Hand-over after the visit to the river-clinic people

They are a start-up with flying permits and six clinics waiting, none of which has an airstrip. They need an unmanned cargo aircraft that takes off and lands vertically and flies between on a fixed wing. The first two must be with users this season, then 12 a year.

What they told me:
- Cargo is 30 kg in their own box, 520 x 330 x 205 mm, with a lip along the foot of each short side (14 mm out, 11 mm high). It is loaded from one side, by hand, without tools.
- At most 150 kg at take-off, loaded and ready to fly. The permit stops there.
- 1.5 hours of forward flight at about 100 km/h, and 3 minutes of hover per flight with a fifth of the charge left.
- Their depots have 88.8 V battery chargers that give 40 A. Hover may draw 35 kW.
- One failed lift drive must not bring it down.
- Strength for 3.8 g, as for normal-category light aircraft, times 1.5 before anything breaks.
- Touchdown on gravel at 1.3 m/s level, or 1.0 m/s on one side first.
- Clearings allow 8 m of span. Taken apart, it travels in a trailer 3.2 m long inside.
- It stands in the sun, up to 40 K over workshop temperature, and in showers.
- The ground crew must be able to make the lift drives dead from ahead of the aircraft.

Money: 95,000 euros works cost each, and 60,000 for all tooling, since they can't pay for tools before the first aircraft earn.

Our maker is a sheet-metal and plastics shop with four fitters. It has no laminating room, and the schedule leaves no time to build one.

---

**Thirty kilograms up, then an hour and a half along**

150 kg weighs 1,472 N. If rotors alone carried it at 35 kW for 1.5 hours, I'd need 52 kWh. A cased pack of 444 Wh weighs 2.5 kg, so that is about 295 kg of battery. Rotors therefore only lift and land it; a wing and a petrol engine do the distance.

Tilting the rotors would save the second drive, but puts a loaded pivot and an actuator at every rotor. I keep lift rotors fixed and add a pusher at the tail.

Four rotors can't lose one. Eight single rotors would hover on less power, but four 950 mm discs in a row make each boom about 3.5 m long, too long for the trailer. So I stack them: four coaxial pairs on two booms. The ideal power of a pair is 368^1.5 / √(2 x 1.225 x 0.709) = 5.4 kW. With 0.70 for the blades and 0.88 for motor and controller, four pairs take 35 kW. An 800 mm rotor would need 41 kW.

A tail would have to stand behind the rear discs, stretch each boom from 2.5 to about 3 m, and add surfaces and servos where mass is tightest. I choose a swept flying wing with tip fins and four elevons. The price is a narrow balance range.

The wing spans 7 m with about 5.0 m² of area. At 28 m/s it needs a lift coefficient of 1,472 / (480 x 5.0) = 0.61. At 5.5 m of span that would be about 0.8, with little left for gusts on a tailless wing.

**A wing without laminating**

Sheet aluminium of 0.5 mm on both faces would weigh about 12 kg. Formed ASA skins of 0.3 mm weigh about 3 kg, and the rigid foam poured between them 5.4 kg. The foam bonds skins, plywood ribs and spars together. Skins and foam need only forming tools and pour moulds, no presses. The skin dents easily, so panels are carried by their end ribs.

The spars take the bending. Both are 6061 extrusions on their own dies, which cost less over a few years than milling 48 spars a year. The outer one, 40 x 65 mm, slides into the inner one's 40.5 x 65.5 mm bore. Parting only at the root would leave panels over 3.3 m long, so there is a second joint 1,260 mm from the centre. At ultimate load I estimate 4.2 kN m where the centre joiner ends inside the inner spar. The flanges are 6 mm there: 4,200,000 / 19,300 = 218 MPa, against 260. Away from the peak they are routed thinner.

The centre joiner is a milled 7075 I-beam on two laser-cut bearers in the pod. Steep pull-ups also drag the wings forward, so its flanges are 9 to 11 mm thick outside the spars. I still estimate a local peak near 480 MPa against 490. An estimate can't carry so thin a margin, so the joiner must get thicker there before release. This is the first thing to load-test.

**Booms and lift drives**

Each boom is a box, 90 x 130 mm, of folded roof and floor between flat sides, bonded and riveted. Two rotors at full thrust pull 840 N, 826 mm behind the rear pylon bolts: 694 N m. That puts about 40 MPa in the 1.2 mm roof, which buckles near 49; a 1.0 mm roof would buckle.

A motor gives 11 N m continuously and 19 at peak. The centre of gravity lies nearer the front, so those rotors carry 56%, 206 N each. Torque follows thrust: 19 x 206 / 420 = 9.3 N m in clean air, perhaps 12 in a coaxial pair. That is over the continuous rating for a few minutes, so motor temperature must be measured. The seats are milled wedges that lean each motor 6 degrees to help yaw. One piece serves all eight places.

Each rotor has its own 5 Ah pack, 125 A fuse, contactor, leads and controller. Average hover current is 35,000 / 8 / 88.8 = 49 A; a front pack gives about 58.

**Elevons, engine and fuel**

An elevon is 823 mm long and reaches 155 mm behind its hinge. With a hinge coefficient of 0.3 at full throw it needs 2.8 N m at 28 m/s and 6.7 in a 43 m/s dive. The servo gives 6 continuously and 10 at peak through equal 45 mm levers. The surface turns in plain bushes on an 8 mm rod.

The bought flat twin gives 15 N m at 6,500 rpm, or 10 kW, straight to a 760 mm propeller. It hangs on four rubber isolators. The carburettor sits above the tank, so a broken hose doesn't siphon it empty. The feed hose runs in an aluminium conduit past the ignition, and the tank bay is walled off from cargo and batteries by a gasketed hatch.

**Pod and landing gear**

The pod is two formed ASA halves, 0.8 mm thick, over 5 mm plywood frames. Foam lines the sides to stop buckling. Frames and decks are laser-cut with tabs, so four fitters can build without large jigs. The lift packs hang well forward to balance the engine. Boom caps, servo covers and cargo rails are powder-printed nylon, which needs no moulds at 12 aircraft a year.

Wheels would dig into gravel, so it stands on two tubular skids. Two arches of 42CrMo4 tube at 48 HRC, 32 mm across, are the springs. At 1.3 m/s they take ½ x 150 x 1.3² = 127 J. Aluminium 6061 stores about a quarter as much per kilogram.

**Leads, assembly and service**

Lift looms part at keyed plugs in the cargo bay and at each pylon; a boom comes off with four bolts and two plugs. The elevon cable parts at the cargo bay and the wing joint. The engine's control and generator leads part at two firewall connectors.

Frames, decks, joiner and longerons are bonded first, and the shells close round them. Then come packs, gear and engine. Wing panels are closed, foamed in the mould, bored out and cabled before they slide onto the joiner. Booms follow, propellers last. The packs come out downwards behind a pan with four screws, and each elevon servo comes out with its cover.

**Check against the note**

- Cargo: the box is 548 mm long over its lips and 205 high; the door opening is 560 x 226. Two turn buttons and ball lock pins need no tools. Met for fit; the floor at 3.8 g is to be tested.
- Take-off mass: to be tested. I budget 106 kg empty, which with 30 kg of cargo and 10.6 kg of petrol leaves 3.4 kg. My tally with cables is about 109.4 kg, exactly 150.0 loaded, so the mass of glue, paint and a thicker joiner must come off the petrol.
- Forward flight: at 0.5 kg/kWh and a steady 10 kW, 10.6 kg lasts about 2 hours. To be tested, with the speed.
- Hover time: the front packs last 0.8 x 5 / 58 h, about 4 minutes. To be tested.
- Hover power: 35 kW by estimate, and just over with the motors' lean. Less mass or more efficient rotors must bring it safely under. To be tested.
- Charging: 40 Ah in all at 40 A, about an hour. A full pack reaches 24 x 4.2 = 100.8 V, just too much for parts rated at 100 V, so the charging socket, the junction box and the lift plugs are rated at 120 V. Met for voltage and current.
- One drive lost: a front pair carries 412 N and one rotor gives 420. The autopilot must shift load to the neighbouring pairs to keep control. To be tested.
- 3.8 g times 1.5: to be tested, the thickened joiner first.
- Touchdown: arches sized for 1.5 m/s level and 1.2 on one skid. To be drop-tested.
- Span: 7.04 m over fins and air-data probe. Met.
- Trailer: with the rotors off, the longest piece, an outer wing with its fin, is 2.74 m. Met.
- Sun: an elevon grows 2.2 mm more than the spar and has 3 mm of end play. Met there; the bonded skins' growth and showers are to be tested.
- Making safe: arming plug and stop switch are on the nose, over 0.4 m from the nearest disc. An arm reaches turning blades from there; ISO 13857 asks for 0.85 m. Missed: before release, the crew must be able to make the lift drives dead, not just still, from farther ahead, out of reach of the blades. Even the nose's tip is only about 0.7 m from a disc, so moving the switch there isn't enough. A radio stop has to be worked out that surely opens all eight contactors on the ground, while no fault or lost signal can open them in hover. The model still lacks it.
- Cost: not costed. Formed skins, laser-cut sheet, printed nylon and bought drives serve it. Before release I have to add up the works cost against 95,000 euros, and all forming tools, moulds and spar dies against 60,000.
- Two this season, then 12 a year: not shown. It takes a plan of the tools' and bought parts' delivery times and the four fitters' hours.

Two more weak spots remain. I expect about 10 degrees of up elevon in cruise, which costs drag and control; the wing's twist and the balance must be worked out afresh to reduce it. The thin-skinned outer wing is soft in twist; I estimate flutter near 64 m/s, to be proved before any dive.

design.py (build123d, millimetres) builds the pieces and their assembly, and ends with product, the parts list, where each made piece names the folder of its shop programs. Its other words: bodies: what moves as one, the first standing still; joins: how the copies of a body hold; joints: a tree, each at 0 in the pose drawn; stops: copies that meet at the end of a range; loops: pins that close a linkage; cables: drawn only; order: each copy with the way it comes from, and how far; show: about six seconds of the product at work; carries: the load of its use; yearly: how many are made in a year; spec: the ratings, loads, sizes and flows of such a product; drives: what moves each axis; tools: tool points with their payload; balances: it walks, flies, swims or balances. Part 1 of 6:

FILE: design.py
"""FW150 cargo aircraft: a swept flying wing with eight lift rotors on two booms and a petrol pusher.

x runs along the span (port wing +x), y aft, z up. Millimetres and degrees."""

import math
from bisect import bisect
from functools import cache

from build123d import *


BOND = 0.15  # glue line
COAT = 0.05  # the paint on a formed skin, where something is screwed to it
SEAM = 0.09  # each formed half stops this short of its parting plane
SKIRT = 4  # a forming tool runs on this far under the rim

# Wing. Stations s run along the trailing edge; "ahead" is measured square to it.
WING_AT = (0, 548, 776)  # the trailing edge, carried on to the centre line
INCIDENCE, ANHEDRAL, SWEEP = 6, 0.6, 14
JOINT_X, TIP_X, JOINT_GAP, ROOT_GAP = 1260, 3500, 1, 1.5
ROOT_CHORD, TIP_CHORD, TIP_STATION = 747, 640, 3450
ROOT_CREST, TIP_CREST, KEEL = 63, 45, 37  # heights over, and depth under, the chord
CREST_AHEAD, KEEL_AHEAD = 475, 500
UPPER_FLAT, UPPER_SLOPE = 175, 7.5  # the flat run before the trailing edge
LOWER_FLAT, LOWER_SLOPE = 400, 4.3
EDGE_R, STRIP_WALL, STRIP_SHEET = 3, 0.35, 0.4
TAIL_RUN = 6  # a wing skin's tool runs on so far aft; the skin is trimmed square at the trailing edge, flush with its strip
SKIN_WALL = 0.3  # the spars bear the wing's bending; the skins only face the foam
NOSE_LAP, EDGE_LAP = 12, 16  # how far the strips reach that lap the skins' seams from inside
SPAR_AHEAD, SPAR_UP = 475, 8
# Both spars are extruded in 6061 on dies of their own, and one slides in the other. They bear 1.5 times the limit load of 3.8 g.
INNER_SPAR, OUTER_SPAR, SPAR_R = (44.5, 73.5, 2, 4), (40, 65, 1.5, 4.5), {False: 5, True: 3}  # width, height, web and flange at the joints; each die's corner
# Inner and outer spar: (station, flange). The flanges are routed from outside, and keep the die's full thickness only where a prong or a socket ends.
SPAR_FLANGES = {False: [(215, INNER_SPAR[3]), (250, 6), (300, 6), (760, INNER_SPAR[3])], True: [(1220, OUTER_SPAR[3]), (2050, 1.2)]}
WEB_HOLE_D, WEB_HOLE_STATIONS = 36, range(2200, 3400, 70)  # through both webs of the outer spar; they are taped over before the foam is poured
SPAR_STUB, SPAR_NUT = 240, (100, 16, 10)
SPAR_SCREW_PITCH, JOINT_SCREW, ROOT_SCREW = 70, 1060, 170  # the last two are stations
REAR_AHEAD, REAR_UP, REAR_D, REAR_WALL = 200, 5, 18, 1
DOWEL_D, DOWEL_BORE, DOWEL_LENGTH = 15.7, 12, 200
PRONG_END, PRONG_PLAY = 285, 0.5
# The joiner is an I-beam that runs straight between the bearers. It is solid where it kinks, and where a bearer or a spar bears on it.
# Its flanges also bear the wings' forward pull at a high angle of attack and, from a bearer to a spar's mouth, their torque.
JOINER_KINK, JOINER_WEB, POCKET_R = 135, 3, 6.5
JOINER_FLANGES = (9, 11, 8, 3)  # between the bearers; from a bearer to a spar's mouth; inside the mouth, thinning to the prong's tip
JOINER_LAND, MOUTH_LAND, JOINER_BOSS = 7, (98, 118), (16, 25)  # beside kink and bearer, and at the tip; stations; length and height round a screw
COLLAR_X, COLLAR_W = 224, 64  # a collar keeps the mouth of each inner spar from splitting
RIB_T, TIP_RIB_T, HINGE_RIB_T = 4, 2, 4

# Each closed panel, elevon and fin is filled with rigid foam while it is clamped in a two-part female mould, which backs the skins and shuts their openings.
# The foam bonds skins, ribs and spars into one sandwich. Every duct and well is straight, and no wider than the holes by which its waxed mandrel is drawn out.
# The resin goes in by one end rib's holes, flows through the other ribs', and the air leaves by the far end's. Once it has cured, a tube cutter
# that is led by the same holes bores the core out; the pylon's bay and the foam round the servos and spars stay whole. All are (ahead, up, diameter).
PYLON_FLOW_HOLES = [(345, 6, 46), (285, 5, 40), (238, 5, 26), (645, 3, 42), (160, 4, 24), (125, 3, 18)]
ROOT_BORES, PYLON_BAY = [(235, 6, 36), (283, 8, 46), (342, 10, 58), (630, 8, 58), (683, 5, 34)], 160  # from the root as far as the pylon's bay, and that bay's width
JOINT_BORES = {(258, 7, 42): 2090, (316, 7, 52): 2090, (534, 4, 62): 3400, (598, 4, 52): 2560, (650, 4, 38): 1730}  # from the joint in to that bay, and out to a station
TIP_BORES, TIP_VENT = {(316, 7, 52): 3090, (428, 6, 36): 1340}, (590, 2, 30)  # from the tip in to a station
BORE_PLAY = 3  # a rib's hole is so much wider than its bore
LIFT_DUCT, LOOM_D = (566, 6, 54), 17  # ahead, up, diameter: a finished loom's plug passes beside the other loom
INNER_DUCT, SERVO_DUCT = (395, 8, 32), (395, -6, 12)  # the elevons' cable in the inner panel, which passes its plugs, and in the outer one
COIL_WELL, COIL_WELL_LENGTH = (*INNER_DUCT[:2], 52), 130  # the well holds the slack of the outer panel's lead
DUCT_PLAY, GROMMET_WALL = {INNER_DUCT: 3, LIFT_DUCT: 4}, 2  # a duct crosses the ribs aslant
JOINT_PLATE, JOINT_PLATE_SCREW = (76, 42, 2), 30  # it unscrews with the joint's connector and draws the cable out behind it
SOCKET_BOX, SOCKET_WALL, SOCKET_DROP, SOCKET_PITCH = (56, 98, 78), 1.5, 42, 50  # the boom plugs in at the pylon's open front
SOCKET_PLATE_T, SOCKET_SCREWS = 2, (22, 43)

# Elevons and their servos
HINGE_AHEAD, FIRST_HINGE, HINGE_PITCH, ELEVON_GAP = 155, 1758, 832, 2.5
ELEVON_WALL, ELEVON_THROW, COVE = 0.9, 25, 13
ELEVON_LAP, ELEVON_POUR = 55, (40, 8)  # the nose strip's angle each way; the end ribs' pour and vent hole
COVE_AHEAD, COVE_T = 176, 0.5  # the web that closes the wing ahead of an elevon
HINGE_ROD_D, BUSH_D, BUSH_LENGTH, ELEVON_RIB_T, HORN_RIB = 8, 10, 5, 5, (36, 58)
BUSH_FLANGE = 1  # leaves an elevon 3 of end play; it grows by 2.2 in 40 K of sun
COVER_AHEAD, COVER_SIZE, COVER_T = 300, (156, 176), 2
SERVO_WINDOW, COVER_SCREWS = (92, 112), (38, 67)
SERVO_FRAME, SERVO_FRAME_T, SERVO_FRAME_AHEAD = (140, 184, 38), 1.2, 16
SERVO_SHIFT = 22  # the cover slides so far aside to bring its servo out
SERVO_CASE, SERVO_ARM, SERVO_UP, SERVO_AHEAD = (58, 64, 30), 45, 20, 12
SERVO_FLANGE_X, SERVO_SCREWS = -20, [(y - SERVO_AHEAD, SERVO_UP + z) for y in (-20, 54) for z in (-8, 8)]
HORN_T, HORN_R, HORN_FOOT, HORN_SCREWS = 2, 2, (22, 6, 56), ((12, 17), (12, 45))  # foot: reach, front, rear
CLEVIS_W, CLEVIS_SLOT, CLEVIS_LENGTH, PIVOT_D, EYE_PLAY = 8, (4, 16), 24, 4, 0.2  # DIN 71752 G4 x 16

# Tip fins: corners as (aft of the wing's trailing edge, up, radius)
FIN_OUTLINE = [(-672, -4, 25), (-189, -422, 18), (260, -381, 12), (-8, -4, 40), (227, 328, 12), (-153, 374, 25)]
FIN_WALL, FIN_CORE_T, FIN_RIM_T, FIN_LAND, FIN_BEVEL, FIN_RIM_LEAN = 0.3, 9, 2, 17, 30, 30  # both skins lap a plywood rim on their flat land
FIN_POURS, FIN_VENTS = ([(-420, 62), (-400, -76), (-170, -4)], 8), ([(-140, 325), (140, 295), (-175, -378), (170, -350)], 2.5)  # places and diameter
FIN_SCREWS, FIN_SCREW_UP = (-570, -380, -270), 8
PITOT, PITOT_FOOT = (14, 170, 6, 250), 4  # on the starboard fin: body, its length, tube, reach ahead of the fin
FIN_CORE = [(-594, -22, 8), (-325, -22, 30), (-40, -360, 10), (8, -356, 10), (-235, -4, 30), (14, 298, 10), (-36, 304, 10), (-320, 28, 30), (-572, 28, 8)]

# Pod: rows of (y, half width, bottom, top, lower corner, upper corner). The sides are flat and open out aft.
SIDE_X, SIDE_ANGLE, POD_DRAFT, POD_WALL, POD_SHEET = 206, 3, 2.6, 0.8, 1.2
# The shells' sides take the shear between the frames, and a lining of rigid foam keeps them from buckling. Round the door a doubler does so, and bears hinges and latches.
POD_FOAM_T, POD_FOAM_FRONT, POD_FOAM_CLEAR = 10, -890, 26  # thickness, where it starts, and how far it keeps from an opening
DOUBLER, DOUBLER_T = (354, -106, 170), 1.2  # half width, bottom and top from the door's middle


def side_x(y):
    return SIDE_X + y * math.tan(math.radians(SIDE_ANGLE))


POD_ROWS = [(-1095, 10, 605, 635, 8, 8), (-1091, 38, 578, 666, 30, 32), (-1075, 80, 542, 710, 58, 66), (-1035, 122, 505, 763, 74, 92),
            (-975, 147, 480, 806, 74, 98), (-890, side_x(-890), 464, 841, 60, 92), (-770, side_x(-770), 453, 871, 50, 76),
            (-600, side_x(-600), 445, 899, 46, 50), (-420, side_x(-420), 439, 910, 45, 42), (-170, side_x(-170), 434, 903, 45, 36),
            (100, side_x(100), 431, 903, 45, 22), (420, side_x(420), 431, 888, 45, 26), (600, side_x(600), 437, 878, 48, 32),
            (720, 230, 452, 873, 54, 42), (860, 199, 486, 867, 60, 48), (1000, 161, 533, 861, 60, 52), (1140, 126, 592, 855, 56, 50),
            (1300, 86, 660, 849, 48, 44)]
TAIL_Y = 1276
PAN_FRONT, PAN_REAR, PAN_TOP, PAN_SLOPE, PAN_WALL = -700, -165, 492, 2.5, 1
PAN_BAND, PAN_DEPTH, PAN_CHIN, PAN_HEEL, PAN_TUCK, PAN_R = 42, 116, 145, 75, 52, 14
PAN_SEAM = (6, 0.6)  # radius and height of the bead down the middle of its chin
PAN_GAP, PAN_SCREW_Y, PAN_SCREW_DROP, PAN_LUG_W, RANGEFINDER_Y = 1, (70, 420), 16, 18, 175
SIDE_PANEL_AT, SIDE_PANEL, SIDE_PANEL_T, SIDE_OPENING, SIDE_SCREWS = (-458, 791), 134, 2, 96, 57
TOP_PANEL_Y, TOP_PANEL, TOP_PANEL_T, ANTENNA_Y, ANTENNA_Z = -785, (196, 244), 3.5, -866, 853
TOP_OPENING, RECEIVER_Y, RECEIVER_Z = (-836, 24, 38), -806, 853  # opening: middle, height of its arc's centre, half width
WING_WINDOW_AT, WING_WINDOW, LOOM_WINDOW = (88, 830), (244, 72), (100, 46)  # the looms' plugs pass through both
DOME_AT, DOME_D, DOME_H, DOME_WALL = (-78, -775), 86, 28, 1.4
FRAME_T, FRAME_Y, FIREWALL_T, FIREWALL_Y = 5, (-722, -124, 600, 905, 1085), 3, 1270
LONGERON_D, LONGERON_WALLS = 16, {"upper": 1, "lower": 2, "strut": 1}
UPPER_LONGERON, LOWER_LONGERON, ENGINE_STRUT = (68, 762), (88, 480), (62, 690)  # the firewall is screwed to the upper longerons and the struts
TUBE_END, TUBE_END_THREAD, TUBE_END_BOLT, TUBE_BOLT_HOLE = (13.9, 32), 14.5, 25, 3.2
LONGERON_PLUG = (11.9, 10)  # bonded in where a lower longeron ends in the tank bay
SEAM_STRAP = (12, 10)  # width and depth of the strips that lap the shells' seam from inside
BEARER_X, BEARER_T, BEARER_Z = 150, 4, (752, 874, 845)  # bottom, top in front, top behind
BEARER_WINDOWS = [(-80, 813, 58, 102), (13, 779, 110, 34), (192, 814, 104, 92), (310, 809, 108, 82), (452, 804, 104, 76), (550, 799, 66, 70)]  # y, z, width, height
# Two tubes on each bearer keep its chords from buckling sideways behind the joiner, in flight and in a landing
BEARER_STIFFENER, BEARER_STIFFENER_LENGTH = (12, 12, 1, 2), 240  # width, height, wall, corner
BEARER_STIFFENER_Y, BEARER_STIFFENER_RUNS = 100, [(760, 0), (872.5, 3)]  # where they start; each one's height there, and its fall in degrees
TAB_W, TAB_PLAY, BEARER_TAB_W = 40, 0.25, 16
TRAY, FLOOR, SHELF = (190, 640, 50), (360, 490.6, 150), (300, 533, 80)  # width, height, and where the tabs stand
HARNESS_X, HARNESS_Z, WAY_D = (0, -105, -105, -105), 777, 28  # the way through the four rear frames
FUEL_AT, CONDUIT, DRAIN = (0, 807), (18, 1), (16, 12, 10)  # drain: each side of the keel, behind its frame, diameter
BAY_VENT_D, BAY_VENT_Y, BAY_INLET_Z, BAY_OUTLET_X = 12, (725, 755, 785), 795, -60  # air crosses the tank bay from its starboard side to its belly
HOSE, FILLER_HOSE, NIPPLE_LENGTH = (6, 3.2), (10, 6), 14  # outside and bore; a nipple's barbs stand 0.8 over its hose's bore
TANK, TANK_R, TANK_WALL, TANK_NECK, NECK_BORE, NECK_AT = (300, 280, 196), 25, 3, (50, 12), 32, (22, 40)  # 15 litres
TANK_OPENING, HATCH_LAP, HATCH_T, HATCH_PILOT, HATCH_GASKET = (153, 735, 42, 800), 16.5, 0.8, 2.6, (3, 2.1)  # half width and top, for the tank and for its neck; gasket free and shut
CARGO_BOX, CARGO_Y, CARGO_WALL, CARGO_LIP, STRAP_W, STRAP_T = (330, 520, 205), 240, 8, (14, 11), 25, 1.2
# The box slides out by its handle, with its lips in two channels. Each channel is two like halves, screwed to the floor, with a lead-in at each end.
RAIL, RAIL_PLAY, RAIL_PIN_D = (184, 14, 20, 3), 2.5, 5  # a half's length, depth, height, wall; the play at each end of the box
RAIL_MOUTH, RAIL_SCREWS, RAIL_BOSS = (11, 4, 2), (40, 140), 11  # mouth: length, flare at the back and at the legs
STOP_AT, ARMING_AT, MASTER_AT = (-860, 700), (-860, 630), (-640, 745)  # stop and arming are reached from ahead of the nose
FILLER_AT = (660, 780)
# Two screwed hatches on the starboard side: one over the boards and their fuses, and one that carries the ignition. Corners are (forward, up).
HATCH_PLACES = {"avionics": (-390, 748), "tail": (1176, 742)}
HATCH_CORNERS = {"avionics": [(150, 80), (-150, 80), (-150, -80), (150, -80)], "tail": [(68, 39), (-68, 39), (-68, -28), (68, -72)]}
COVER_WALLS, COVER_LAP, COVER_RING_T = {"avionics": 2, "tail": 1.5}, 15, 1.5
VENT_AT, SERVO_PLUG_AT = (172, 660), (172, 722)
PANEL_THREAD, LIFT_THREAD, SMALL_GROMMET_D = 16, 32, 12
BOARD_T, BOARD_LIFT, BOARD_MARGIN = 2.4, 12, 5
POWER_BOARD, POWER_BOARD_Y, AUTOPILOT, AUTOPILOT_Y = (180, 150), -315, (118, 90), -480
BATTERY, BATTERY_Y, RADIO, RADIO_Y = (150, 70, 56), -590, (90, 64, 22), -672
DOOR_AT, DOOR_OPENING, DOOR_LAP, DOOR_T, DOOR_SWING = (CARGO_Y, 605), (560, 226), 14, 3, 90  # it swings up under the wing, clear of the rotors
GASKET_T, GASKET_SHUT, DOOR_HINGE_X, DOOR_PIN_OUT, LATCH_Y = 6, 4, 170, 10, -85
STIFFENER, STIFFENER_LENGTH, STIFFENER_Y = (20, 20, 1, 2), 540, (80, -101, 125)  # width, height, wall, corner; two on the door and one over it

# The lift packs hang over the belly pan, far enough forward to keep the centre of gravity ahead of the wing's neutral point
PACK, PACK_COUNT, PACK_PITCH, PACK_Y, PACK_LUG_Y = (34, 310, 116), 8, 35, -385, 167
CONTACTOR, CONTACTOR_Z, CONTACTOR_SCREWS, LIFT_PLUG_X = (280, 84, 60), 638, (130, 30), (94, 34)  # in the cargo bay, where a hand reaches its plugs
RACK_Z, RACK_T, RACK_RAIL, RACK_BAR, RACK_TAB, LUG_W, LUG_T = 548, 6, 18, 24, 8, 16, 6

# Skid gear. The arches are springs of steel at 48 HRC, pinned on their neutral axis: without a set they take 1.5 m/s of sink on both skids,
# and 1.2 m/s on one. The skids' scrub on the ground damps them. Welded shoes make legs and skid one stiff frame against drag.
LEG_D, LEG_WALLS, SKID_D, SKID_WALL, LEG_SPLAY, KNEE_R = 32, (1.5, 1), 35, 1, 30, 140
SHOE_D, SHOE_SLEEVE, SOCKET_D, SHOE_SOCKET, SHOE_PLAY = 42, 56, 40, (11, 82), 0.2  # the sleeve's reach along the skid; where the socket starts and ends
LEG_STOP, SKID_PAST, LEG_BOLT, SKID_BOLT = 22, 34, 52, 40
TOE_R, TOE_ANGLE, TOE_WALL, TOE_SPIGOT = 46, 52, 3, 20
YOKE_T = 3  # a yoke of 7075 on each gear frame takes the pins' push and pull; the front one leads them up to the wing bearers
YOKES = [[(147, 0, 2), (156, 278, 15), (165, 292, 12), (165, 388, 6), (135, 388, 6), (135, 296, 30), (120, 240, 60), (111, 38, 30)],
         [(117, 0, 2), (123, 30, 30), (123, 140, 8), (97, 140, 8), (84, 40, 30)]]  # half of each, up from the leg blocks' floor
FOOT_X, ARCH_Y, ARCH_Z, ARCH_BOLT_X = (442, 480), (FRAME_Y[1] - YOKE_T / 2, FRAME_Y[4] - YOKE_T / 2), (412, 512), (125, 95)
SADDLE_H, SADDLE_W, SADDLE_CHEEK, SADDLE_SEAT, SADDLE_BORES, SADDLE_WAY, ARCH_HOLE = (35, 90), 20, 5, 23, (15, 8.5), 30, 6.1
LEG_BLOCK, BLOCK_FLOOR, BLOCK_SCREW = (40, 25, 35), 15, (11, 27)  # it straddles frame and yoke, and bears on their edges
FAIRING_CHORD, FAIRING_WALL, FAIRING_FROM = 105, 0.3, 86

# Booms, in their own frame: y along the boom from the middle between the rotors
BOOM_X, BOOM_AHEAD, BOOM_DROP, BOOM_TILT = 1002, 322, 126, 7.9
BOOM_W, BOOM_H, BOOM_LENGTH = 90, 130, 1800
BOOM_WALLS, BOOM_R, BOOM_FLANGE, BOOM_SIDE_T = {1: 1.2, -1: 1}, 3, 16, 0.6  # a folded roof (1) and floor (-1), bonded and riveted between two flat sides
RIVET_D, RIVET_Y, RIVET_Z = 3.2, (365, 500, 635, 770), 55
PYLON_T, PYLON_EDGES, PYLON_LEAN, PYLON_BOLT_Y, PYLON_BOLT_Z, PYLON_BOLT_HOLE = 1.5, (-283, 318), 12, (-261, 129), 29, 6.6
PYLON_EDGE, PYLON_EDGE_LENGTH = (12, 12, 1, 2), 192  # stiffens a plate's front edge
HARDPOINT, HARDPOINT_T, HARDPOINT_SCREW, SLOT_W, SLEEVE = (96, 84), 6, 37, 6.4, (10, 1.5)
ROTOR_Y, ROTOR_D, ROTOR_PITCH, CANT = 955, 950, 320, 6  # each motor leans square to its arm, which helps it yaw the aircraft
SEAT_Z, SEAT_T, SEAT_SCREW_Y, SEAT_SCREW_UP, SEAT_POCKET, SEAT_FLOOR, SEAT_GAP = 70, 19, 28, 6.5, 78, 5, 44
CHEEK_T, CHEEK_LAP, CHEEK_WINDOW, SPACER_D, SPACER_Y, SPACER_Z = 1.2, 95, 56, 10, (822, 882), 42
MOTOR_D, MOTOR_PCD, BELL_BOTTOM, BELL_TOP, BOSS_TOP = 125, 60, 13, 57, 72
HUB_D, HUB_T, HUB_PCD, PILOT_D, CLAMP_T = 48, 14, 30, 10, 4
CAP_WALL, CAP_SCREW, SENSOR_Y, SENSOR_TOP = 1.2, (13, 22), -27, 98
NOSE_CAP_ROWS = [(0, 52, 73, 28), (-45, 51, 72, 36), (-95, 45, 64, 38), (-145, 35, 50, 32), (-185, 22, 32, 21), (-212, 8, 12, 7)]  # y, half width, half height, corner
NOSE_BLADE, NOSE_BLADE_W = [(-20, 70), (-255, 57)], 26
SCOOP_ROWS = [(0, 21, 20, 18), (-28, 19, 17, 15), (-55, 12, 10, 9), (-76, 4, 4, 3)]
TAIL_CAP_ROWS = [(0, 47, 65, 12), (-60, 41, 65, 20), (-120, 28, 64, 21), (-180, 16, 62, 13), (-225, 9, 58, 7), (-250, 5, 44, 4)]
ESC_Y, ESC_FLANGE, ESC_FINS = (575, 725), (72, 144, 2.5), (3, 104, 7)  # each controller goes up through the boom's floor, and leaves its fins in the air
ESC, ESC_SCREWS = (56, 112, 40), (24, 65)

# Engine, in its own frame: z aft along the crank, y up
ENGINE_Z, ISOLATOR, ENGINE_FEET = 735, (25, 20), (36, 48)
CYLINDER_AFT, HEAD_X, FLANGE_AFT = 78, 135, 205
PUSHER_D, PUSHER_PITCH, PUSHER_HUB_D, PUSHER_HUB_T, PUSHER_PCD, PUSHER_ANGLE = 760, 360, 60, 28, 29, 40
CARB_UP, CARB_X, CARB_SERVO_X, CARB_ARM, CARB_SWING = 80, 17, 70, 16, 75
CARB_SERVO, CARB_SERVO_PITCH, CARB_SERVO_OFF = (40, 20, 37), 48, 10
BRACKET_AFT, BRACKET_T, ENGINE_SPACER, BACKPLATE_T = 15, 3, (10, 1.5), 4  # the servos ride on the engine, so that its rocking moves no lever
HOOD_T, HOOD_R, HOOD_TOP, HOOD_HEM, HOOD_LENGTH, HOOD_FLAP, HOOD_SCREW = 1, 2, 120, 15, 96, (250, 55, 50), (24, 14)  # flap: width, length, angle
HOOD_LIP, STAY, STAY_T, STAY_AFT, STAY_SCREWS = 14, (14, 44, 70, 94, 36), 1.5, 96, (10, 84)  # stay: its foot's half width and height, its tabs' start and end, width
SILENCER_X, SILENCER_SCREW, SHIELD, SHIELD_T, SHIELD_R = 82, 17, (56, 74, 26, 56), 0.5, 1  # shield: width, ahead of and behind the cylinder, height
PICKUP, PICKUP_AT, PICKUP_SCREWS, SPINNER = (12, 5, 40), (-29, 164), (169, 181), (50, 56)
IGNITION, IGNITION_SCREWS, IGNITION_SPOT, KEY_SPOT = (84, 50, 28), [(-30, 0), (30, 0)], (-20, 5), (48, 5)  # on the tail hatch

MIN, MID, MAX = Align.MIN, Align.CENTER, Align.MAX
UP, DOWN, CUT = (MID, MID, MIN), (MID, MID, MAX), Mode.SUBTRACT
SIDES = (1, -1)


def sin(a):
    return math.sin(math.radians(a))


def cos(a):
    return math.cos(math.radians(a))


def tan(a):
    return math.tan(math.radians(a))


def point(frame, *p):
    return (frame * Pos(*p)).position


def way(frame, *d):
    return (point(frame, *d) - frame.position).normalized()


def frame_at(origin, x, z):
    return Plane(origin, x_dir=x, z_dir=z).location


def sided(frame, side):
    """The frame itself to port, its counterpart to starboard."""
    if side > 0:
        return frame
    o, x, z = frame.position, way(frame, 1, 0, 0), way(frame, 0, 0, 1)
    return frame_at((-o.X, o.Y, o.Z), (x.X, -x.Y, -x.Z), (-z.X, z.Y, z.Z))


def both(*frames):
    return [sided(f, side) for side in SIDES for f in frames]


def both_flat(*frames):
    """For a piece that is the same turned over: to port as it is, to starboard turned over."""
    return [*frames, *(sided(f, -1) * Rot(0, 180, 0) for f in frames)]


def spots(frame, places, z=0.0):
    return [frame * Pos(x, y, z) for x, y in places]


def seen_from(frame, other, *p):
    """A point of the other frame, in this frame's coordinates."""
    return point(frame.inverse() * other, *p)


def mirrored(shape):
    with BuildPart() as part:
        add(shape.mirror(Plane.YZ))
    return part.part


def rounded(corners):
    """A closed wire through (point, radius) corners."""
    ends = []
    for k, (p, r) in enumerate(corners):
        p = Vector(p)
        a, b = ((Vector(corners[(k + i) % len(corners)][0]) - p).normalized() for i in (-1, 1))
        half = a.get_angle(b) / 2
        ends.append((p + a * (r / tan(half)), p + (a + b).normalized() * (r / sin(half) - r), p + b * (r / tan(half)), r))
    edges = []
    for (start, middle, end, r), after in zip(ends, ends[1:] + ends[:1]):
        edges += [Edge.make_three_point_arc(start, middle, end)] if r else []
        edges.append(Edge.make_line(end, after[0]))
    return Wire(edges)


def outline(corners):
    """A flat face through (x, y) or (x, y, radius) corners, facing up."""
    face = Face(rounded([(c[:2], c[2] if len(c) > 2 else 0) for c in corners]))
    return face if face.normal_at().Z > 0 else -face


def spline(points):
    return Edge.make_spline([Vector(p) for p in points], parameters=list(range(len(points))))


def turned(profile):
    """A solid of revolution about z from (r, z) corners."""
    with BuildPart() as part:
        with BuildSketch(Plane.XZ):
            add(outline(profile))
        revolve(axis=Axis.Z)
    return part.part


def bore(frame, d, depth):
    """A round hole that enters against the frame's z."""
    return frame * Pos(0, 0, -depth) * Solid.make_cylinder(d / 2, depth)


def circle_of(pcd, count):
    return [(pcd / 2 * cos((k + 0.5) * 360 / count), pcd / 2 * sin((k + 0.5) * 360 / count)) for k in range(count)]


def corners_of(x, y):
    return [(i * x, j * y) for i in SIDES for j in SIDES]


# ---------------------------------------------------------------- frames of reference

PANEL = Pos(*WING_AT) * Rot(-INCIDENCE, 0, 0) * Rot(0, ANHEDRAL, 0)  # x along the span, y along the chord
WING = PANEL * Rot(0, 0, SWEEP)  # x along the trailing edge
SPAR_TWIST = -math.degrees(math.atan(tan(ANHEDRAL) / sin(SWEEP)))  # both spars lie flat on one joiner
SPAR_IN_WING = Pos(0, -SPAR_AHEAD, SPAR_UP) * Rot(SPAR_TWIST, 0, 0)
SPAR = WING * SPAR_IN_WING
SPAR_WAY = way(SPAR, 1, 0, 0)
APEX = -SPAR.position.X / SPAR_WAY.X  # the station at which the spars' lines meet
JOINER = frame_at(point(SPAR, APEX, 0, 0), (1, 0, 0), way(SPAR, 0, 0, 1))
JOINER_SWEEP = SPAR_WAY.get_angle(Vector(1, 0, 0))
SIDE = frame_at((SIDE_X, 0, 0), (sin(SIDE_ANGLE), cos(SIDE_ANGLE), 0), (cos(SIDE_ANGLE), -sin(SIDE_ANGLE), 0))  # x aft, y up, z out
UPRIGHT = frame_at((0, 0, 0), (0, 1, 0), (1, 0, 0))  # for plates that stand fore and aft
ACROSS = frame_at((0, 0, 0), (1, 0, 0), (0, -1, 0))  # for plates that stand across
BOOM = PANEL * Pos(BOOM_X, BOOM_X * tan(SWEEP) - BOOM_AHEAD, -BOOM_DROP) * Rot(BOOM_TILT, 0, 0)
ENGINE = frame_at((0, FIREWALL_Y + FIREWALL_T + ISOLATOR[1], ENGINE_Z), (-1, 0, 0), (0, 1, 0))
PAN = Pos(0, PAN_FRONT, PAN_TOP) * Rot(-PAN_SLOPE, 0, 0)


def chordwise(x):
    """The upright plane along the chord at that distance from the centre line."""
    return PANEL * Pos(x, x * tan(SWEEP), 0) * UPRIGHT


def station(s):
    return WING * Pos(s, 0, 0) * UPRIGHT


ROOT_END = frame_at(point(SIDE, 200, WING_AT[2] + 50, ROOT_GAP), way(PANEL, sin(SIDE_ANGLE), cos(SIDE_ANGLE), 0), way(PANEL, cos(SIDE_ANGLE), -sin(SIDE_ANGLE), 0))
ROOT_END *= Pos(0, seen_from(ROOT_END, PANEL, 0, 0, 0).Y, 0)
INNER_END, OUTER_START, TIP_END = chordwise(JOINT_X - JOINT_GAP / 2), chordwise(JOINT_X + JOINT_GAP / 2), chordwise(TIP_X)


def crossing(plane, ahead, up=0):
    """The station at which a line along the wing meets a plane."""
    normal = way(plane, 0, 0, 1)
    return (plane.position - point(WING, 0, -ahead, up)).dot(normal) / SPAR_WAY.dot(normal)


def on_plane(plane, ahead, up):
    """Where that line meets the plane, in the plane's own coordinates."""
    p = seen_from(plane, WING, crossing(plane, ahead, up), -ahead, up)
    return p.X, p.Y


def skew(plane):
    return way(plane, 0, 0, 1).get_angle(SPAR_WAY)


# ---------------------------------------------------------------- outer forms


ELEVON_LINING, FIN_LINING, SERVO_LINING = (wall + BOND for wall in (ELEVON_WALL, FIN_WALL, SKIN_WALL))  # what lies inside a skin starts so far under its face


def chord_at(s):
    return ROOT_CHORD + (TIP_CHORD - ROOT_CHORD) * s / TIP_STATION


def aerofoil(s, side, inset=0.0):
    """Two runs of (ahead, up) on the upper (1) or lower (-1) surface: from the nose to the crest, and on to the flat."""
    share, chord = s / TIP_STATION, chord_at(s)
    high, crest, flat, slope = (ROOT_CREST + (TIP_CREST - ROOT_CREST) * share, CREST_AHEAD, UPPER_FLAT, UPPER_SLOPE) if side > 0 else (KEEL, KEEL_AHEAD, LOWER_FLAT, LOWER_SLOPE)
    low, handle = flat_height(flat, slope), (crest - flat) / 3
    nose = [(chord, 0), (chord, 0.62 * high), (chord - 0.42 * (chord - crest), high), (crest, high)]
    back = [(crest, high), (crest - handle, high), (flat + handle, low + handle * tan(slope)), (flat, low)]
    runs = []
    for curve, count in ((nose, 14), (back, 5)):
        runs.append([])
        for t in (k / count for k in range(count + 1)):
            p = sum((Vector(c) * w for c, w in zip(curve, ((1 - t) ** 3, 3 * t * (1 - t) ** 2, 3 * t * t * (1 - t), t ** 3))), Vector())
            d = sum(((Vector(b) - Vector(a)) * w for a, b, w in zip(curve, curve[1:], ((1 - t) ** 2, 2 * t * (1 - t), t * t))), Vector()).normalized()
            runs[-1].append((p.X - inset * d.Y, side * (p.Y + inset * d.X)))
    return runs


def flat_height(ahead, slope):
    return EDGE_R / cos(slope) + (ahead - EDGE_R) * tan(slope)


def half_section(s, side, inset, under):
    slope = UPPER_SLOPE if side > 0 else LOWER_SLOPE
    r = EDGE_R - TAIL_RUN * sin(slope) - inset
    nose, back = ([Vector(s, -ahead, up) for ahead, up in run] for run in aerofoil(s, side, inset))
    edge = [Vector(s, TAIL_RUN - EDGE_R + r * sin(a), side * r * cos(a)) for a in (slope, 50, 90)]
    drop = Vector(0, 0, -side * under)
    rim = [edge[2], edge[2] + drop, nose[0] + drop, nose[0]]
    return Wire([spline(nose), spline(back), Edge.make_line(back[-1], edge[0]), Edge.make_three_point_arc(*edge), *(Edge.make_line(a, b) for a, b in zip(rim, rim[1:]))])


def wing_half(start, end, side, inset=0.0, under=1.0):
    """The wing over or under its chord plane, between two stations."""
    return Solid.make_loft([half_section(s, side, inset, under) for s in (start, end)], ruled=True)


def lining(s, side, inset=BOND):
    """The aerofoil's runs, so far inside the skin."""
    return aerofoil(s, side, SKIN_WALL + inset)


def wing_section(s, inset):
    edges, ends = [], []
    for side, slope in zip(SIDES, (UPPER_SLOPE, LOWER_SLOPE)):
        nose, back = ([Vector(s, -ahead, up) for ahead, up in run] for run in lining(s, side, inset))
        r = EDGE_R - SKIN_WALL - inset
        ends.append(Vector(s, -EDGE_R + r * sin(slope), side * r * cos(slope)))
        edges += [spline(nose), spline(back), Edge.make_line(back[-1], ends[-1])]
    return Wire([*edges, Edge.make_three_point_arc(ends[0], (s, -SKIN_WALL - inset, 0), ends[1])])


def wing_room(start, end, inset=BOND):
    return Solid.make_loft([wing_section(s, inset) for s in (start, end)], ruled=True)


def pod_curve(count):
    """Rows at even steps on curves that pass through the given rows and never overshoot them."""
    steps = [math.hypot(b[0] - a[0], max(abs(v - u) for u, v in zip(a[1:4], b[1:4]))) for a, b in zip(POD_ROWS, POD_ROWS[1:])]
    rates = [[(v - u) / h for u, v in zip(a, b)] for a, b, h in zip(POD_ROWS, POD_ROWS[1:], steps)]
    slopes = [rates[0], *([2 * p * q / (p + q) if p * q > 0 else 0 for p, q in zip(a, b)] for a, b in zip(rates, rates[1:])), rates[-1]]
    slopes = [[d[0], d[0] * tan(SIDE_ANGLE), *d[2:]] if row[1] == side_x(row[0]) else d for row, d in zip(POD_ROWS, slopes)]
    for i in range(count):
        s, k = i * sum(steps) / (count - 1), 0
        while k < len(steps) - 1 and s > steps[k]:
            s, k = s - steps[k], k + 1
        t, h = s / steps[k], steps[k]
        ends = list(zip(POD_ROWS[k], POD_ROWS[k + 1], slopes[k], slopes[k + 1]))
        row = [(1 + 2 * t) * (1 - t) ** 2 * a + t * (1 - t) ** 2 * h * p + t * t * (3 - 2 * t) * b + t * t * (t - 1) * h * q for a, b, p, q in ends]
        rate = [6 * t * (1 - t) * (b - a) / h + (1 - t) * (1 - 3 * t) * p + t * (3 * t - 2) * q for a, b, p, q in ends]
        yield row, [v / rate[0] for v in rate]


@cache
def pod_rows(inset, count=64):
    """The rows, each moved in by the same distance square to the surface."""
    rows = []
    for (y, w, z0, z1, r0, r1), (_, dw, dz0, dz1, dr0, dr1) in pod_curve(count):
        mean = (dw + dz1 - dz0) / 3
        dy = inset * mean / math.hypot(1, mean) if rows else inset
        grow = [m * dy - inset * math.hypot(1, m) for m in (dw, -dz0, dz1)]
        bulge = math.sqrt(2) - 1
        for dz, dr, gz in ((-dz0, dr0, grow[1]), (dz1, dr1, grow[2])):
            m = (dw + dz) / math.sqrt(2) - dr * bulge
            grow.append(((grow[0] + gz) / math.sqrt(2) - m * dy + inset * math.hypot(1, m)) / bulge)
        w += grow[0]
        rows.append((y + dy, w, z0 - grow[1], z1 + grow[2], *(min(max(r, 2), 0.92 * w) for r in (r0 + grow[3], r1 + grow[4]))))
    return rows


def pod_row(y, inset=0.0):
    rows = pod_rows(inset, 400)
    k = bisect([row[0] for row in rows], y)
    t = (y - rows[k - 1][0]) / (rows[k][0] - rows[k - 1][0])
    return [a + (b - a) * t for a, b in zip(rows[k - 1], rows[k])]


@cache
def pod_half(inset=0.0, rim=SEAM):
    """The port half of the pod as one solid, from x = rim outward."""
    lean = tan(POD_DRAFT)
    return Solid.make_loft([rounded([((rim, y, z0 + rim * lean), 0), ((w, y, z0 + w * lean), r0), ((w, y, z1 - w * lean), r1), ((rim, y, z1 - rim * lean), 0)])
                            for y, w, z0, z1, r0, r1 in pod_rows(inset)])


def pod_outline(y, inset):
    _, w, z0, z1, r0, r1 = pod_row(y, inset)
    lean = w * tan(POD_DRAFT)
    return outline([(0, z0), (w, z0 + lean, r0), (w, z1 - lean, r1), (0, z1), (-w, z1 - lean, r1), (-w, z0 + lean, r0)])


def inset_corners(corners, by, tighter):
    """The corners of an anticlockwise outline, moved in, with tighter radii."""
    moved = []
    for k, (x, y, r) in enumerate(corners):
        a, b = ((Vector(q[:2]) - Vector(p[:2])).normalized() for p, q in ((corners[k - 1], corners[k]), (corners[k], corners[(k + 1) % len(corners)])))
        shift = Vector(-a.Y - b.Y, a.X + b.X) * (by / (1 + a.dot(b)))
        moved.append((x + shift.X, y + shift.Y, r - tighter * math.copysign(1, a.cross(b).Z)))
    return moved


FIN_HALF, FIN_RIM = FIN_CORE_T / 2 + FIN_LINING, FIN_RIM_T / 2 + FIN_LINING


def fin_half(side, inset=0.0, under=-SEAM):
    """Half a fin: a blunt rim, a flat land, a bevel and a flat face, over (1) or under (-1) its middle plane."""
    land = FIN_RIM - inset
    rim = [(z * tan(FIN_RIM_LEAN) + inset / cos(FIN_RIM_LEAN), z) for z in (-under, land)]
    with BuildPart() as part:
        for levels in (rim, [(FIN_LAND, land), (FIN_BEVEL, FIN_HALF - inset)]):
            add(Solid.make_loft([rounded([((x, y, side * z), r) for x, y, r in inset_corners(FIN_OUTLINE, by, inset)]) for by, z in levels], ruled=True))
    return part.part


PAN_LENGTH = (PAN_REAR - PAN_FRONT) / cos(PAN_SLOPE)


def pan_form(inset=0.0, over=0.0):
    """The belly pan under its rim: nine flat facets with rounded edges."""
    half, band, deep = side_x(PAN_FRONT), PAN_BAND, PAN_DEPTH - PAN_BAND
    facets = [((0, 1, 0), (0, -1, -tan(3))), ((0, PAN_LENGTH - 1, 0), (0, 1, -tan(3))), ((0, 0, -PAN_DEPTH), (0, 0, -1)),
              ((0, 3, -band), (0, -deep, -PAN_CHIN)), ((0, PAN_LENGTH - 3, -band), (0, deep, -PAN_HEEL))]
    for k in SIDES:
        facets += [((k * half, 0, 0), (k, -tan(SIDE_ANGLE), -tan(3))), ((k * (half - 2), 0, -band + 6), (k * deep, -deep * tan(SIDE_ANGLE), -PAN_TUCK))]
    with BuildPart() as part:
        with Locations((0, PAN_LENGTH / 2, 20)):
            Box(600, 700, 300, align=DOWN)
        for at, normal in facets:
            normal = Vector(normal).normalized()
            split(bisect_by=Plane(Vector(at) - normal * PAN_R, z_dir=normal), keep=Keep.BOTTOM)
        offset(amount=PAN_R - inset, kind=Kind.ARC)
        split(bisect_by=Plane.XY.offset(over), keep=Keep.BOTTOM)
    return part.part


DOME_R = (DOME_D ** 2 / 4 + DOME_H ** 2) / (2 * DOME_H)


def dome_form(inset=0.0, under=0.0):
    with BuildPart() as part:
        with Locations((0, 0, DOME_H - DOME_R)):
            Sphere(DOME_R - inset)
        split(bisect_by=Plane.XY.offset(-under))
    return part.part


def blade(rows, pitch, hand):
    """One blade along x from rows of (radius, chord, thickness, blade angle or None for the pitch's own)."""
    sections = []
    for r, chord, thick, angle in rows:
        angle = math.degrees(math.atan(pitch / (2 * math.pi * r))) if angle is None else angle
        ring = [(chord * (0.5 * cos(a) - 0.06), thick / 2 * sin(a) * (1 + 0.35 * cos(a))) for a in range(0, 360, 30)]
        points = [Vector(r, hand * (u * cos(angle) - v * sin(angle)), u * sin(angle) + v * cos(angle)) for u, v in ring]
        sections.append(Wire([Edge.make_spline(points, periodic=True, parameters=list(range(13)))]))
    return Solid.make_loft(sections)


def bullet(rows, inset=0.0):
    """A body along y from rows of (y, half width, half height, corner radius)."""
    return Solid.make_loft([rounded([((i * (w - inset), y, j * (h - inset)), max(r - inset, 0.5)) for i, j in ((1, 1), (-1, 1), (-1, -1), (1, -1))]) for y, w, h, r in rows])


# ---------------------------------------------------------------- wing

HINGE_STATIONS = [FIRST_HINGE + k * HINGE_PITCH for k in range(3)]
SERVO_STATIONS = [s + HINGE_PITCH / 2 for s in HINGE_STATIONS[:2]]
WEDGE, WEDGE_TILT = (UPPER_SLOPE + LOWER_SLOPE) / 2, (UPPER_SLOPE - LOWER_SLOPE) / 2
HINGE_UP = (HINGE_AHEAD - EDGE_R) * tan(WEDGE_TILT)
ELEVON_TAIL = (HINGE_AHEAD - EDGE_R) / cos(WEDGE_TILT)
ELEVON_R = EDGE_R + ELEVON_TAIL * sin(WEDGE)
ELEVON_LENGTH = HINGE_PITCH - HINGE_RIB_T - 2 * ELEVON_GAP
ELEVON_INSIDE = ELEVON_LENGTH / 2 - ELEVON_RIB_T - BOND
ELEVON_IN_WING = Pos(0, -HINGE_AHEAD, HINGE_UP) * Rot(-WEDGE_TILT, 0, 0)

SERVO_IN_WING = Pos(0, -COVER_AHEAD, -flat_height(COVER_AHEAD, LOWER_SLOPE)) * Rot(LOWER_SLOPE, 0, 0)  # z = 0 is the outside of the lower skin
HORN_IN_ELEVON = Rot(WEDGE, 0, 0) * Pos(0, 0, -ELEVON_R - COAT)
ROOT_RIB, INNER_RIB = ROOT_END * Pos(0, 0, RIB_T / 2), INNER_END * Pos(0, 0, -RIB_T / 2)
OUTER_RIB, TIP_RIB = OUTER_START * Pos(0, 0, RIB_T / 2), TIP_END * Pos(0, 0, -TIP_RIB_T / 2)
PYLONS = {k: chordwise(BOOM_X + k * (BOOM_W + PYLON_T) / 2) for k in SIDES}  # 1 outboard of the boom, -1 inboard
HARDPOINTS = {k: PYLONS[k] * Pos(0, 0, -k * (PYLON_T + HARDPOINT_T) / 2) for k in SIDES}
SOCKETS = PANEL * Pos(BOOM_X, BOOM_X * tan(SWEEP) - LIFT_DUCT[0] / cos(SWEEP), -SOCKET_DROP)
SOCKET_SPOTS = [(0, -k * SOCKET_PITCH / 2) for k in SIDES]  # front, rear
SPAR_SCREWS = [s + k * SPAR_SCREW_PITCH / 2 for s in (ROOT_SCREW, JOINT_SCREW) for k in (-1, 1)]
SPAR_KEY_HOLES, KEY_HOLE_D = [point(SPAR_IN_WING, s, 0, -SPAR_UP - KEEL) for s in SPAR_SCREWS], 18
SLOT_DRILL = 6  # the router bit that trims the skins
ROUTED_R = SLOT_DRILL / 2 + 0.1
TAPER = math.degrees(math.atan((ROOT_CHORD - TIP_CHORD) / TIP_STATION))
NOSE_IN_WING = Pos(0, -ROOT_CHORD, 0) * Rot(0, 0, TAPER)  # x along the leading edge
EDGE_IN_WING = ELEVON_IN_WING * Pos(0, ELEVON_TAIL, 0)  # the axis of the trailing edge's round
RIB_TAIL = EDGE_R + EDGE_LAP + 1


def hanger(plane):
    """The corners of a pylon plate under the wing."""
    low = [seen_from(plane, BOOM, 0, y, -BOOM_H / 2) for y in PYLON_EDGES]
    return [(low[0].X, low[0].Y, 6), (low[1].X, low[1].Y, 6), *((p.X + p.Y * tan(PYLON_LEAN + BOOM_TILT), 0) for p in low[::-1])]


def skin_openings(outer, side):
    """What is routed out of a wing skin, as faces in plan."""
    faces = []
    if outer:
        length = 2 * HINGE_PITCH - HINGE_RIB_T
        faces += [Pos(HINGE_STATIONS[1], 0) * outline([(i * length / 2, y, ROUTED_R) for i, y in ((-1, -HINGE_AHEAD - COVE), (1, -HINGE_AHEAD - COVE), (1, 12), (-1, 12))])]
    if outer and side < 0:
        faces += [Pos(s, -COVER_AHEAD) * window(*SERVO_WINDOW, 10) for s in SERVO_STATIONS]
    if not outer and side < 0:
        for k, plane in PYLONS.items():
            rear, front = (x for x, _ in hanger(plane)[2:])
            ends = [seen_from(WING, plane, x, 0, k * (PYLON_T / 2 + BOND - SLOT_W / 2)) for x in (front + 2, rear + 12)]
            middle = (ends[0] + ends[1]) / 2
            faces.append(Pos(middle.X, middle.Y) * Rot(0, 0, -SWEEP) * window(SLOT_W, (ends[1] - ends[0]).length, ROUTED_R))
        faces.append(Pos(*tuple(seen_from(WING, SOCKETS, 0, 0, 0))[:2]) * Rot(0, 0, -SWEEP) * window(*(size + 2 * BOND for size in SOCKET_BOX[:2]), 6))
        faces += [Pos(p.X, p.Y) * Face(Wire.make_circle(KEY_HOLE_D / 2)) for p in SPAR_KEY_HOLES]
    return faces


def window(w, h, r):
    return outline([(i * w / 2, j * h / 2, r) for i, j in ((1, 1), (-1, 1), (-1, -1), (1, -1))])


def skin_ends(outer):
    return (OUTER_START, TIP_END) if outer else (ROOT_END, INNER_END)


def skin_span(outer):
    start, end = skin_ends(outer)
    return crossing(start, ROOT_CHORD) - 10, crossing(end, 0) + 10


def cover_screws(s, z=0.0):
    return spots(Pos(s, 0, 0) * SERVO_IN_WING, corners_of(*COVER_SCREWS), z)


@cache
def make_wing_skin(outer, side):
    (start, end), (s0, s1) = skin_ends(outer), skin_span(outer)
    with BuildPart() as part:
        add(wing_half(s0, s1, side))
        add(wing_half(s0 - 5, s1 + 5, side, SKIN_WALL, 2), mode=CUT)
        split(bisect_by=Plane((0, 0, side * SEAM), z_dir=(0, 0, side)))
        split(bisect_by=Plane.XZ)
        split(bisect_by=Plane(WING.inverse() * start))
        split(bisect_by=Plane(WING.inverse() * end), keep=Keep.BOTTOM)
        for face in skin_openings(outer, side):
            extrude(face, 80, dir=(0, 0, side), mode=CUT)
        if outer and side < 0:
            with Locations(*(at for s in SERVO_STATIONS for at in cover_screws(s))):
                Cylinder(2, 10, mode=CUT)
    return part.part


def rib_outline(plane, thickness):
    """The room inside the skins, where a plate of that thickness stands. A rib that closes no panel lets the nose strip pass."""
    local, sides = plane.inverse() * WING, []
    for side, slope in zip(SIDES, (UPPER_SLOPE, LOWER_SLOPE)):
        runs = []
        for root, tip in zip(lining(0, side), lining(TIP_STATION, side)):
            rules = [(point(local, 0, -a, u), point(local, TIP_STATION, -b, v)) for (a, u), (b, v) in zip(root, tip)]
            runs.append([p + (q - p) * (p.Z / (p.Z - q.Z)) for p, q in rules])
        nose, back = runs
        slip = thickness / 2 * tan(skew(plane) + 2)
        nose = [p + Vector(slip * (1 - (k / (len(nose) - 1)) ** 2), 0) for k, p in enumerate(nose)]
        end = Vector(on_plane(plane, RIB_TAIL, side * (flat_height(RIB_TAIL, slope) - (SKIN_WALL + BOND) / cos(slope) - slip * tan(slope))))
        sides.append(([spline(nose), spline(back), Edge.make_line(back[-1], end)], end))
    face = Face(Wire([*sides[0][0], *sides[1][0], Edge.make_line(sides[0][1], sides[1][1])]))
    if all(plane is not end for end in (ROOT_RIB, INNER_RIB, OUTER_RIB, TIP_RIB)):
        face = face.split(Plane.YZ.offset(nose[0].X + NOSE_LAP))
    return face if face.normal_at().Z > 0 else -face


def spar_size(outer, s):
    """A main spar's width and height at a station."""
    spar, rows = OUTER_SPAR if outer else INNER_SPAR, SPAR_FLANGES[outer]
    k = min(max(bisect(rows, (s, 0)), 1), len(rows) - 1)
    (a, first), (b, last) = rows[k - 1:k + 1]
    return spar[0], spar_bore(spar)[1] + 2 * (first + (last - first) * min(max((s - a) / (b - a), 0), 1))


def spar_side(outer, grow=0.0):
    """A main spar from ahead, run on past both its ends: the corners of its upper edge, as (station, up)."""
    (start, _), (end, _) = spar_ends(outer)
    return [(s, spar_size(outer, s)[1] / 2 + grow) for s in (round(start) - 20, *(s for s, _ in SPAR_FLANGES[outer]), round(end) + 20)]


def spar_blank(outer, grow=0.0):
    upper = spar_side(outer, grow)
    with BuildPart() as part:
        with BuildSketch(Plane.XZ):
            add(outline(upper + [(s, -up) for s, up in upper[::-1]]))
        extrude(amount=spar_size(outer, 0)[0] / 2 + grow, both=True)
    return part.part


def spar_window(plane, thickness, size, r=2):
    w, h = size[0] / 2 + 0.12 + thickness / 2 * sin(skew(plane)), size[1] / 2 + 0.15
    corners = [point(SPAR_IN_WING, 0, i * w, j * h) for i, j in ((1, 1), (-1, 1), (-1, -1), (1, -1))]
    return outline([(*on_plane(plane, -p.Y, p.Z), r) for p in corners])


def tube_window(plane, thickness, d, ahead, up, play=0.3):
    long = (d + play) / cos(skew(plane)) + thickness * tan(skew(plane))
    face = window(long, d + play, (d + play) / 2 - 0.01) if long > d + play + 0.1 else Face(Wire.make_circle((d + play) / 2))
    return Pos(*on_plane(plane, ahead, up)) * face


def rib_sketch(plane, thickness, spar, holes, rear_spar=True):
    """A rib with its spar windows and round holes of (ahead, up, diameter). spar: the main window's size and corner."""
    with BuildSketch() as sketch:
        add(rib_outline(plane, thickness))
        add([spar_window(plane, thickness, *spar), *[tube_window(plane, thickness, REAR_D, REAR_AHEAD, REAR_UP)] * rear_spar], mode=CUT)
        for ahead, up, d in holes:
            with Locations(on_plane(plane, ahead, up)):
                Circle(d / 2, mode=CUT)
    return sketch.sketch


def duct_way(duct, lined=False):
    """The hole by which a duct passes a rib, or a grommet in a plate."""
    return *duct[:2], duct[2] + DUCT_PLAY[duct] + 2 * GROMMET_WALL * lined


def pylon_ducts(k):
    return [INNER_DUCT, *[LIFT_DUCT] * (k < 0)]


def bore_holes(bores):
    return [(ahead, up, d + BORE_PLAY) for ahead, up, d in bores]


def hinge_rib_holes(s):
    """A hinge rib has the holes of all the bores that its chord has room for."""
    return bore_holes((ahead, up, d) for ahead, up, d in {**JOINT_BORES, **TIP_BORES} if ahead + d < chord_at(s))


JOINT_PLATE_SCREWS = [(k * JOINT_PLATE_SCREW, 0) for k in SIDES]
JOINT_PLATE_AT = INNER_RIB * Pos(*on_plane(INNER_RIB, *INNER_DUCT[:2]), RIB_T / 2)


def rib(plane, thickness, spar, holes, openings=()):
    with BuildPart() as part:
        with BuildSketch(Plane.XY.offset(-thickness / 2)):
            add(rib_sketch(plane, thickness, (spar, 2), holes))
            for face in openings:
                add(face, mode=CUT)
        extrude(amount=thickness)
    return part.part


@cache
def make_root_rib():
    return rib(ROOT_RIB, RIB_T, INNER_SPAR, [duct_way(INNER_DUCT), duct_way(LIFT_DUCT), *bore_holes(ROOT_BORES)])


@cache
def make_inner_joint_rib():
    pilots = [at * Face(Wire.make_circle(HATCH_PILOT / 2)) for at in spots(Pos(*on_plane(INNER_RIB, *INNER_DUCT[:2])), JOINT_PLATE_SCREWS)]
    return rib(INNER_RIB, RIB_T, INNER_SPAR, [duct_way(INNER_DUCT), *bore_holes(JOINT_BORES)], pilots)


@cache
def make_joint_plate():
    with BuildPart() as part:
        with BuildSketch():
            SlotOverall(*JOINT_PLATE[:2])
            Circle(PANEL_THREAD / 2 + 0.15, mode=CUT)
            with Locations(*JOINT_PLATE_SCREWS):
                Circle(2, mode=CUT)
        extrude(amount=JOINT_PLATE[2])
    return part.part


@cache
def make_outer_joint_rib():
    plate = Pos(*tuple(seen_from(OUTER_RIB, JOINT_PLATE_AT, 0, 0, 0))[:2]) * window(JOINT_PLATE[0] + 5, COIL_WELL[2] + 4, COIL_WELL[2] / 2)
    return rib(OUTER_RIB, RIB_T, OUTER_SPAR, bore_holes(JOINT_BORES), [plate])


HINGE_DUCT = (HINGE_AHEAD, HINGE_UP, HINGE_ROD_D + 0.2)
ROUTED_SPAR_R = 0.3  # the outer spar's corners are sharp where its flanges are routed


@cache
def make_hinge_rib(k):
    s = HINGE_STATIONS[k]
    with BuildPart() as part:
        with BuildSketch(Plane.XY.offset(-HINGE_RIB_T / 2)):
            add(rib_sketch(station(s), HINGE_RIB_T, (spar_size(True, s - HINGE_RIB_T / 2), ROUTED_SPAR_R), [*hinge_rib_holes(s), (*SERVO_DUCT[:2], SERVO_DUCT[2] + 0.3), HINGE_DUCT], k == 0))
        extrude(amount=HINGE_RIB_T)
    return part.part


FIN_SCREW_AT = [(y, FIN_SCREW_UP) for y in FIN_SCREWS]
FIN_WAY = (-SERVO_DUCT[0] / cos(SWEEP), SERVO_DUCT[1])  # the servo duct comes out through the fin, for the pitot's lead


@cache
def make_tip_rib():
    with BuildPart() as part:
        with BuildSketch(Plane.XY.offset(-TIP_RIB_T / 2)):
            add(rib_sketch(TIP_RIB, TIP_RIB_T, (spar_size(True, TIP_STATION), ROUTED_SPAR_R), [*bore_holes(TIP_BORES), TIP_VENT], False))
            add([tube_window(TIP_RIB, TIP_RIB_T, d, ahead, up) for ahead, up, d in (HINGE_DUCT, SERVO_DUCT)], mode=CUT)
            with Locations(*FIN_SCREW_AT):
                Circle(6.4 / 2, mode=CUT)  # M5 self-clinching nuts
        extrude(amount=TIP_RIB_T)
    return part.part


def hardpoint_at(k):
    return HARDPOINTS[k] * Pos(*on_plane(HARDPOINTS[k], SPAR_AHEAD, SPAR_UP))


@cache
def make_pylon_plate(k):
    """Rib and hanger in one: the boom hangs straight from the spars."""
    plane = PYLONS[k]
    with BuildPart() as part:
        with BuildSketch(Plane.XY.offset(-PYLON_T / 2)):
            add([rib_outline(plane, PYLON_T), outline(hanger(plane))])
            add([spar_window(plane, PYLON_T, INNER_SPAR), tube_window(plane, PYLON_T, REAR_D, REAR_AHEAD, REAR_UP, BOND)], mode=CUT)
            for ahead, up, d in [*PYLON_FLOW_HOLES, *(duct_way(duct, True) for duct in pylon_ducts(k))]:
                with Locations(on_plane(plane, ahead, up)):
                    Circle(d / 2, mode=CUT)
            for frame, places, d in ((BOOM, [(0, y, z * PYLON_BOLT_Z) for y in PYLON_BOLT_Y for z in SIDES], PYLON_BOLT_HOLE), (hardpoint_at(k), [(i * HARDPOINT_SCREW, 0, 0) for i in SIDES], 5.5)):
                with Locations(*((p.X, p.Y) for p in (seen_from(plane, frame, *q) for q in places))):
                    Circle(d / 2, mode=CUT)
        extrude(amount=PYLON_T)
    return part.part


@cache
def make_pylon_edge():
    with BuildPart() as part:
        with BuildSketch():
            add(box_section(*PYLON_EDGE))
        extrude(amount=PYLON_EDGE_LENGTH)
    return part.part


@cache
def make_socket_box():
    """Keeps the foam from the boom's two sockets; their looms leave by the slot in its inboard wall."""
    width, length, height = SOCKET_BOX
    with BuildPart() as part:
        with BuildSketch():
            RectangleRounded(width, length, 6)
        extrude(amount=height)
        with BuildSketch():
            RectangleRounded(width - 2 * SOCKET_WALL, length - 2 * SOCKET_WALL, 6 - SOCKET_WALL)
        extrude(amount=height - SOCKET_WALL, mode=CUT)
        with Locations(*corners_of(*SOCKET_SCREWS)):
            Cylinder(5, 14, align=UP)
            Cylinder(1.4, 12, align=UP, mode=CUT)
        with BuildSketch(Plane.YZ):
            with Locations((0, SOCKET_DROP + LIFT_DUCT[1])):
                SlotOverall(LIFT_DUCT[2] / cos(SWEEP) + width * tan(SWEEP), LIFT_DUCT[2])
        extrude(amount=-width, mode=CUT)
    return part.part


@cache
def make_socket_plate():
    with BuildPart() as part:
        with BuildSketch():
            RectangleRounded(*SOCKET_BOX[:2], 6)
            for places, d in ((SOCKET_SPOTS, LIFT_THREAD + 0.5), (corners_of(*SOCKET_SCREWS), 4)):
                with Locations(*places):
                    Circle(d / 2, mode=CUT)
        extrude(amount=-SOCKET_PLATE_T)
    return part.part


HARDPOINT_OUTLINE = [(i * w, j * h, 4) for i, j, k in ((1, 1, 1), (-1, 1, -1), (-1, -1, 1), (1, -1, -1)) for w, h in ((HARDPOINT[0] / 2, 12), (30, HARDPOINT[1] / 2))[::k]]


@cache
def make_hardpoint():
    """A collar on the spar that spreads a pylon plate's load."""
    x, y = on_plane(HARDPOINTS[1], SPAR_AHEAD, SPAR_UP)
    with BuildPart() as part:
        with BuildSketch(Plane.XY.offset(-HARDPOINT_T / 2)):
            add(outline(HARDPOINT_OUTLINE))
            add(Pos(-x, -y) * spar_window(HARDPOINTS[1], HARDPOINT_T, INNER_SPAR), mode=CUT)
            with Locations(*((i * HARDPOINT_SCREW, 0) for i in SIDES)):
                Circle(2.5, mode=CUT)
        extrude(amount=HARDPOINT_T)
    return part.part


COLLAR = chordwise(COLLAR_X)


@cache
def make_spar_collar():
    with BuildPart() as part:
        with BuildSketch(Plane.XY.offset(-HARDPOINT_T / 2)):
            with Locations(on_plane(COLLAR, SPAR_AHEAD, SPAR_UP)):
                RectangleRounded(COLLAR_W, HARDPOINT[1], 5)
            add(spar_window(COLLAR, HARDPOINT_T, INNER_SPAR), mode=CUT)
        extrude(amount=HARDPOINT_T)
    return part.part


def spar_ends(outer, ahead=SPAR_AHEAD, up=SPAR_UP):
    """(station, mitre) at each end of a spar, which stops just inside its end ribs. But the outer main spar's stub runs on into the inner spar, and the outer rear spar ends in the first hinge rib."""
    start, end = ((crossing(plane, ahead, up) + k, round(skew(plane))) for plane, k in zip(skin_ends(outer), (0.6, -0.6)))
    if not outer:
        return start, end
    return ((start[0] - SPAR_STUB, 0), end) if ahead == SPAR_AHEAD else (start, (FIRST_HINGE + HINGE_RIB_T / 2, 0))


def mitred(section, ends, holes=()):
    (s0, m0), (s1, m1) = ends
    with BuildPart() as part:
        with BuildSketch(Plane.YZ.offset(s0 - 20)):
            add(section)
        extrude(amount=s1 - s0 + 40)
        split(bisect_by=Plane((s0, 0, 0), z_dir=(cos(m0), -sin(m0), 0)))
        split(bisect_by=Plane((s1, 0, 0), z_dir=(-cos(m1), sin(m1), 0)))
        for s in holes:
            with Locations((s, 0, 0)):
                Cylinder(8.5 / 2, 100, mode=CUT)
    return part.part


def box_section(w, h, wall, r):
    with BuildSketch() as sketch:
        RectangleRounded(w, h, r)
        RectangleRounded(w - 2 * wall, h - 2 * wall, r - wall, mode=CUT)
    return sketch.sketch


def ring(d, wall):
    with BuildSketch() as sketch:
        Circle(d / 2)
        Circle(d / 2 - wall, mode=CUT)
    return sketch.sketch


def spar_bore(spar):
    width, height, web, flange = spar
    return width - 2 * web, height - 2 * flange


SPAR_BORE_R = 1


def spar_die(outer):
    """Width, height and corner of a main spar as it is extruded, outside and inside."""
    return (*max(spar_size(outer, s) for s, _ in SPAR_FLANGES[outer]), SPAR_R[outer]), (*spar_bore(OUTER_SPAR if outer else INNER_SPAR), SPAR_BORE_R)
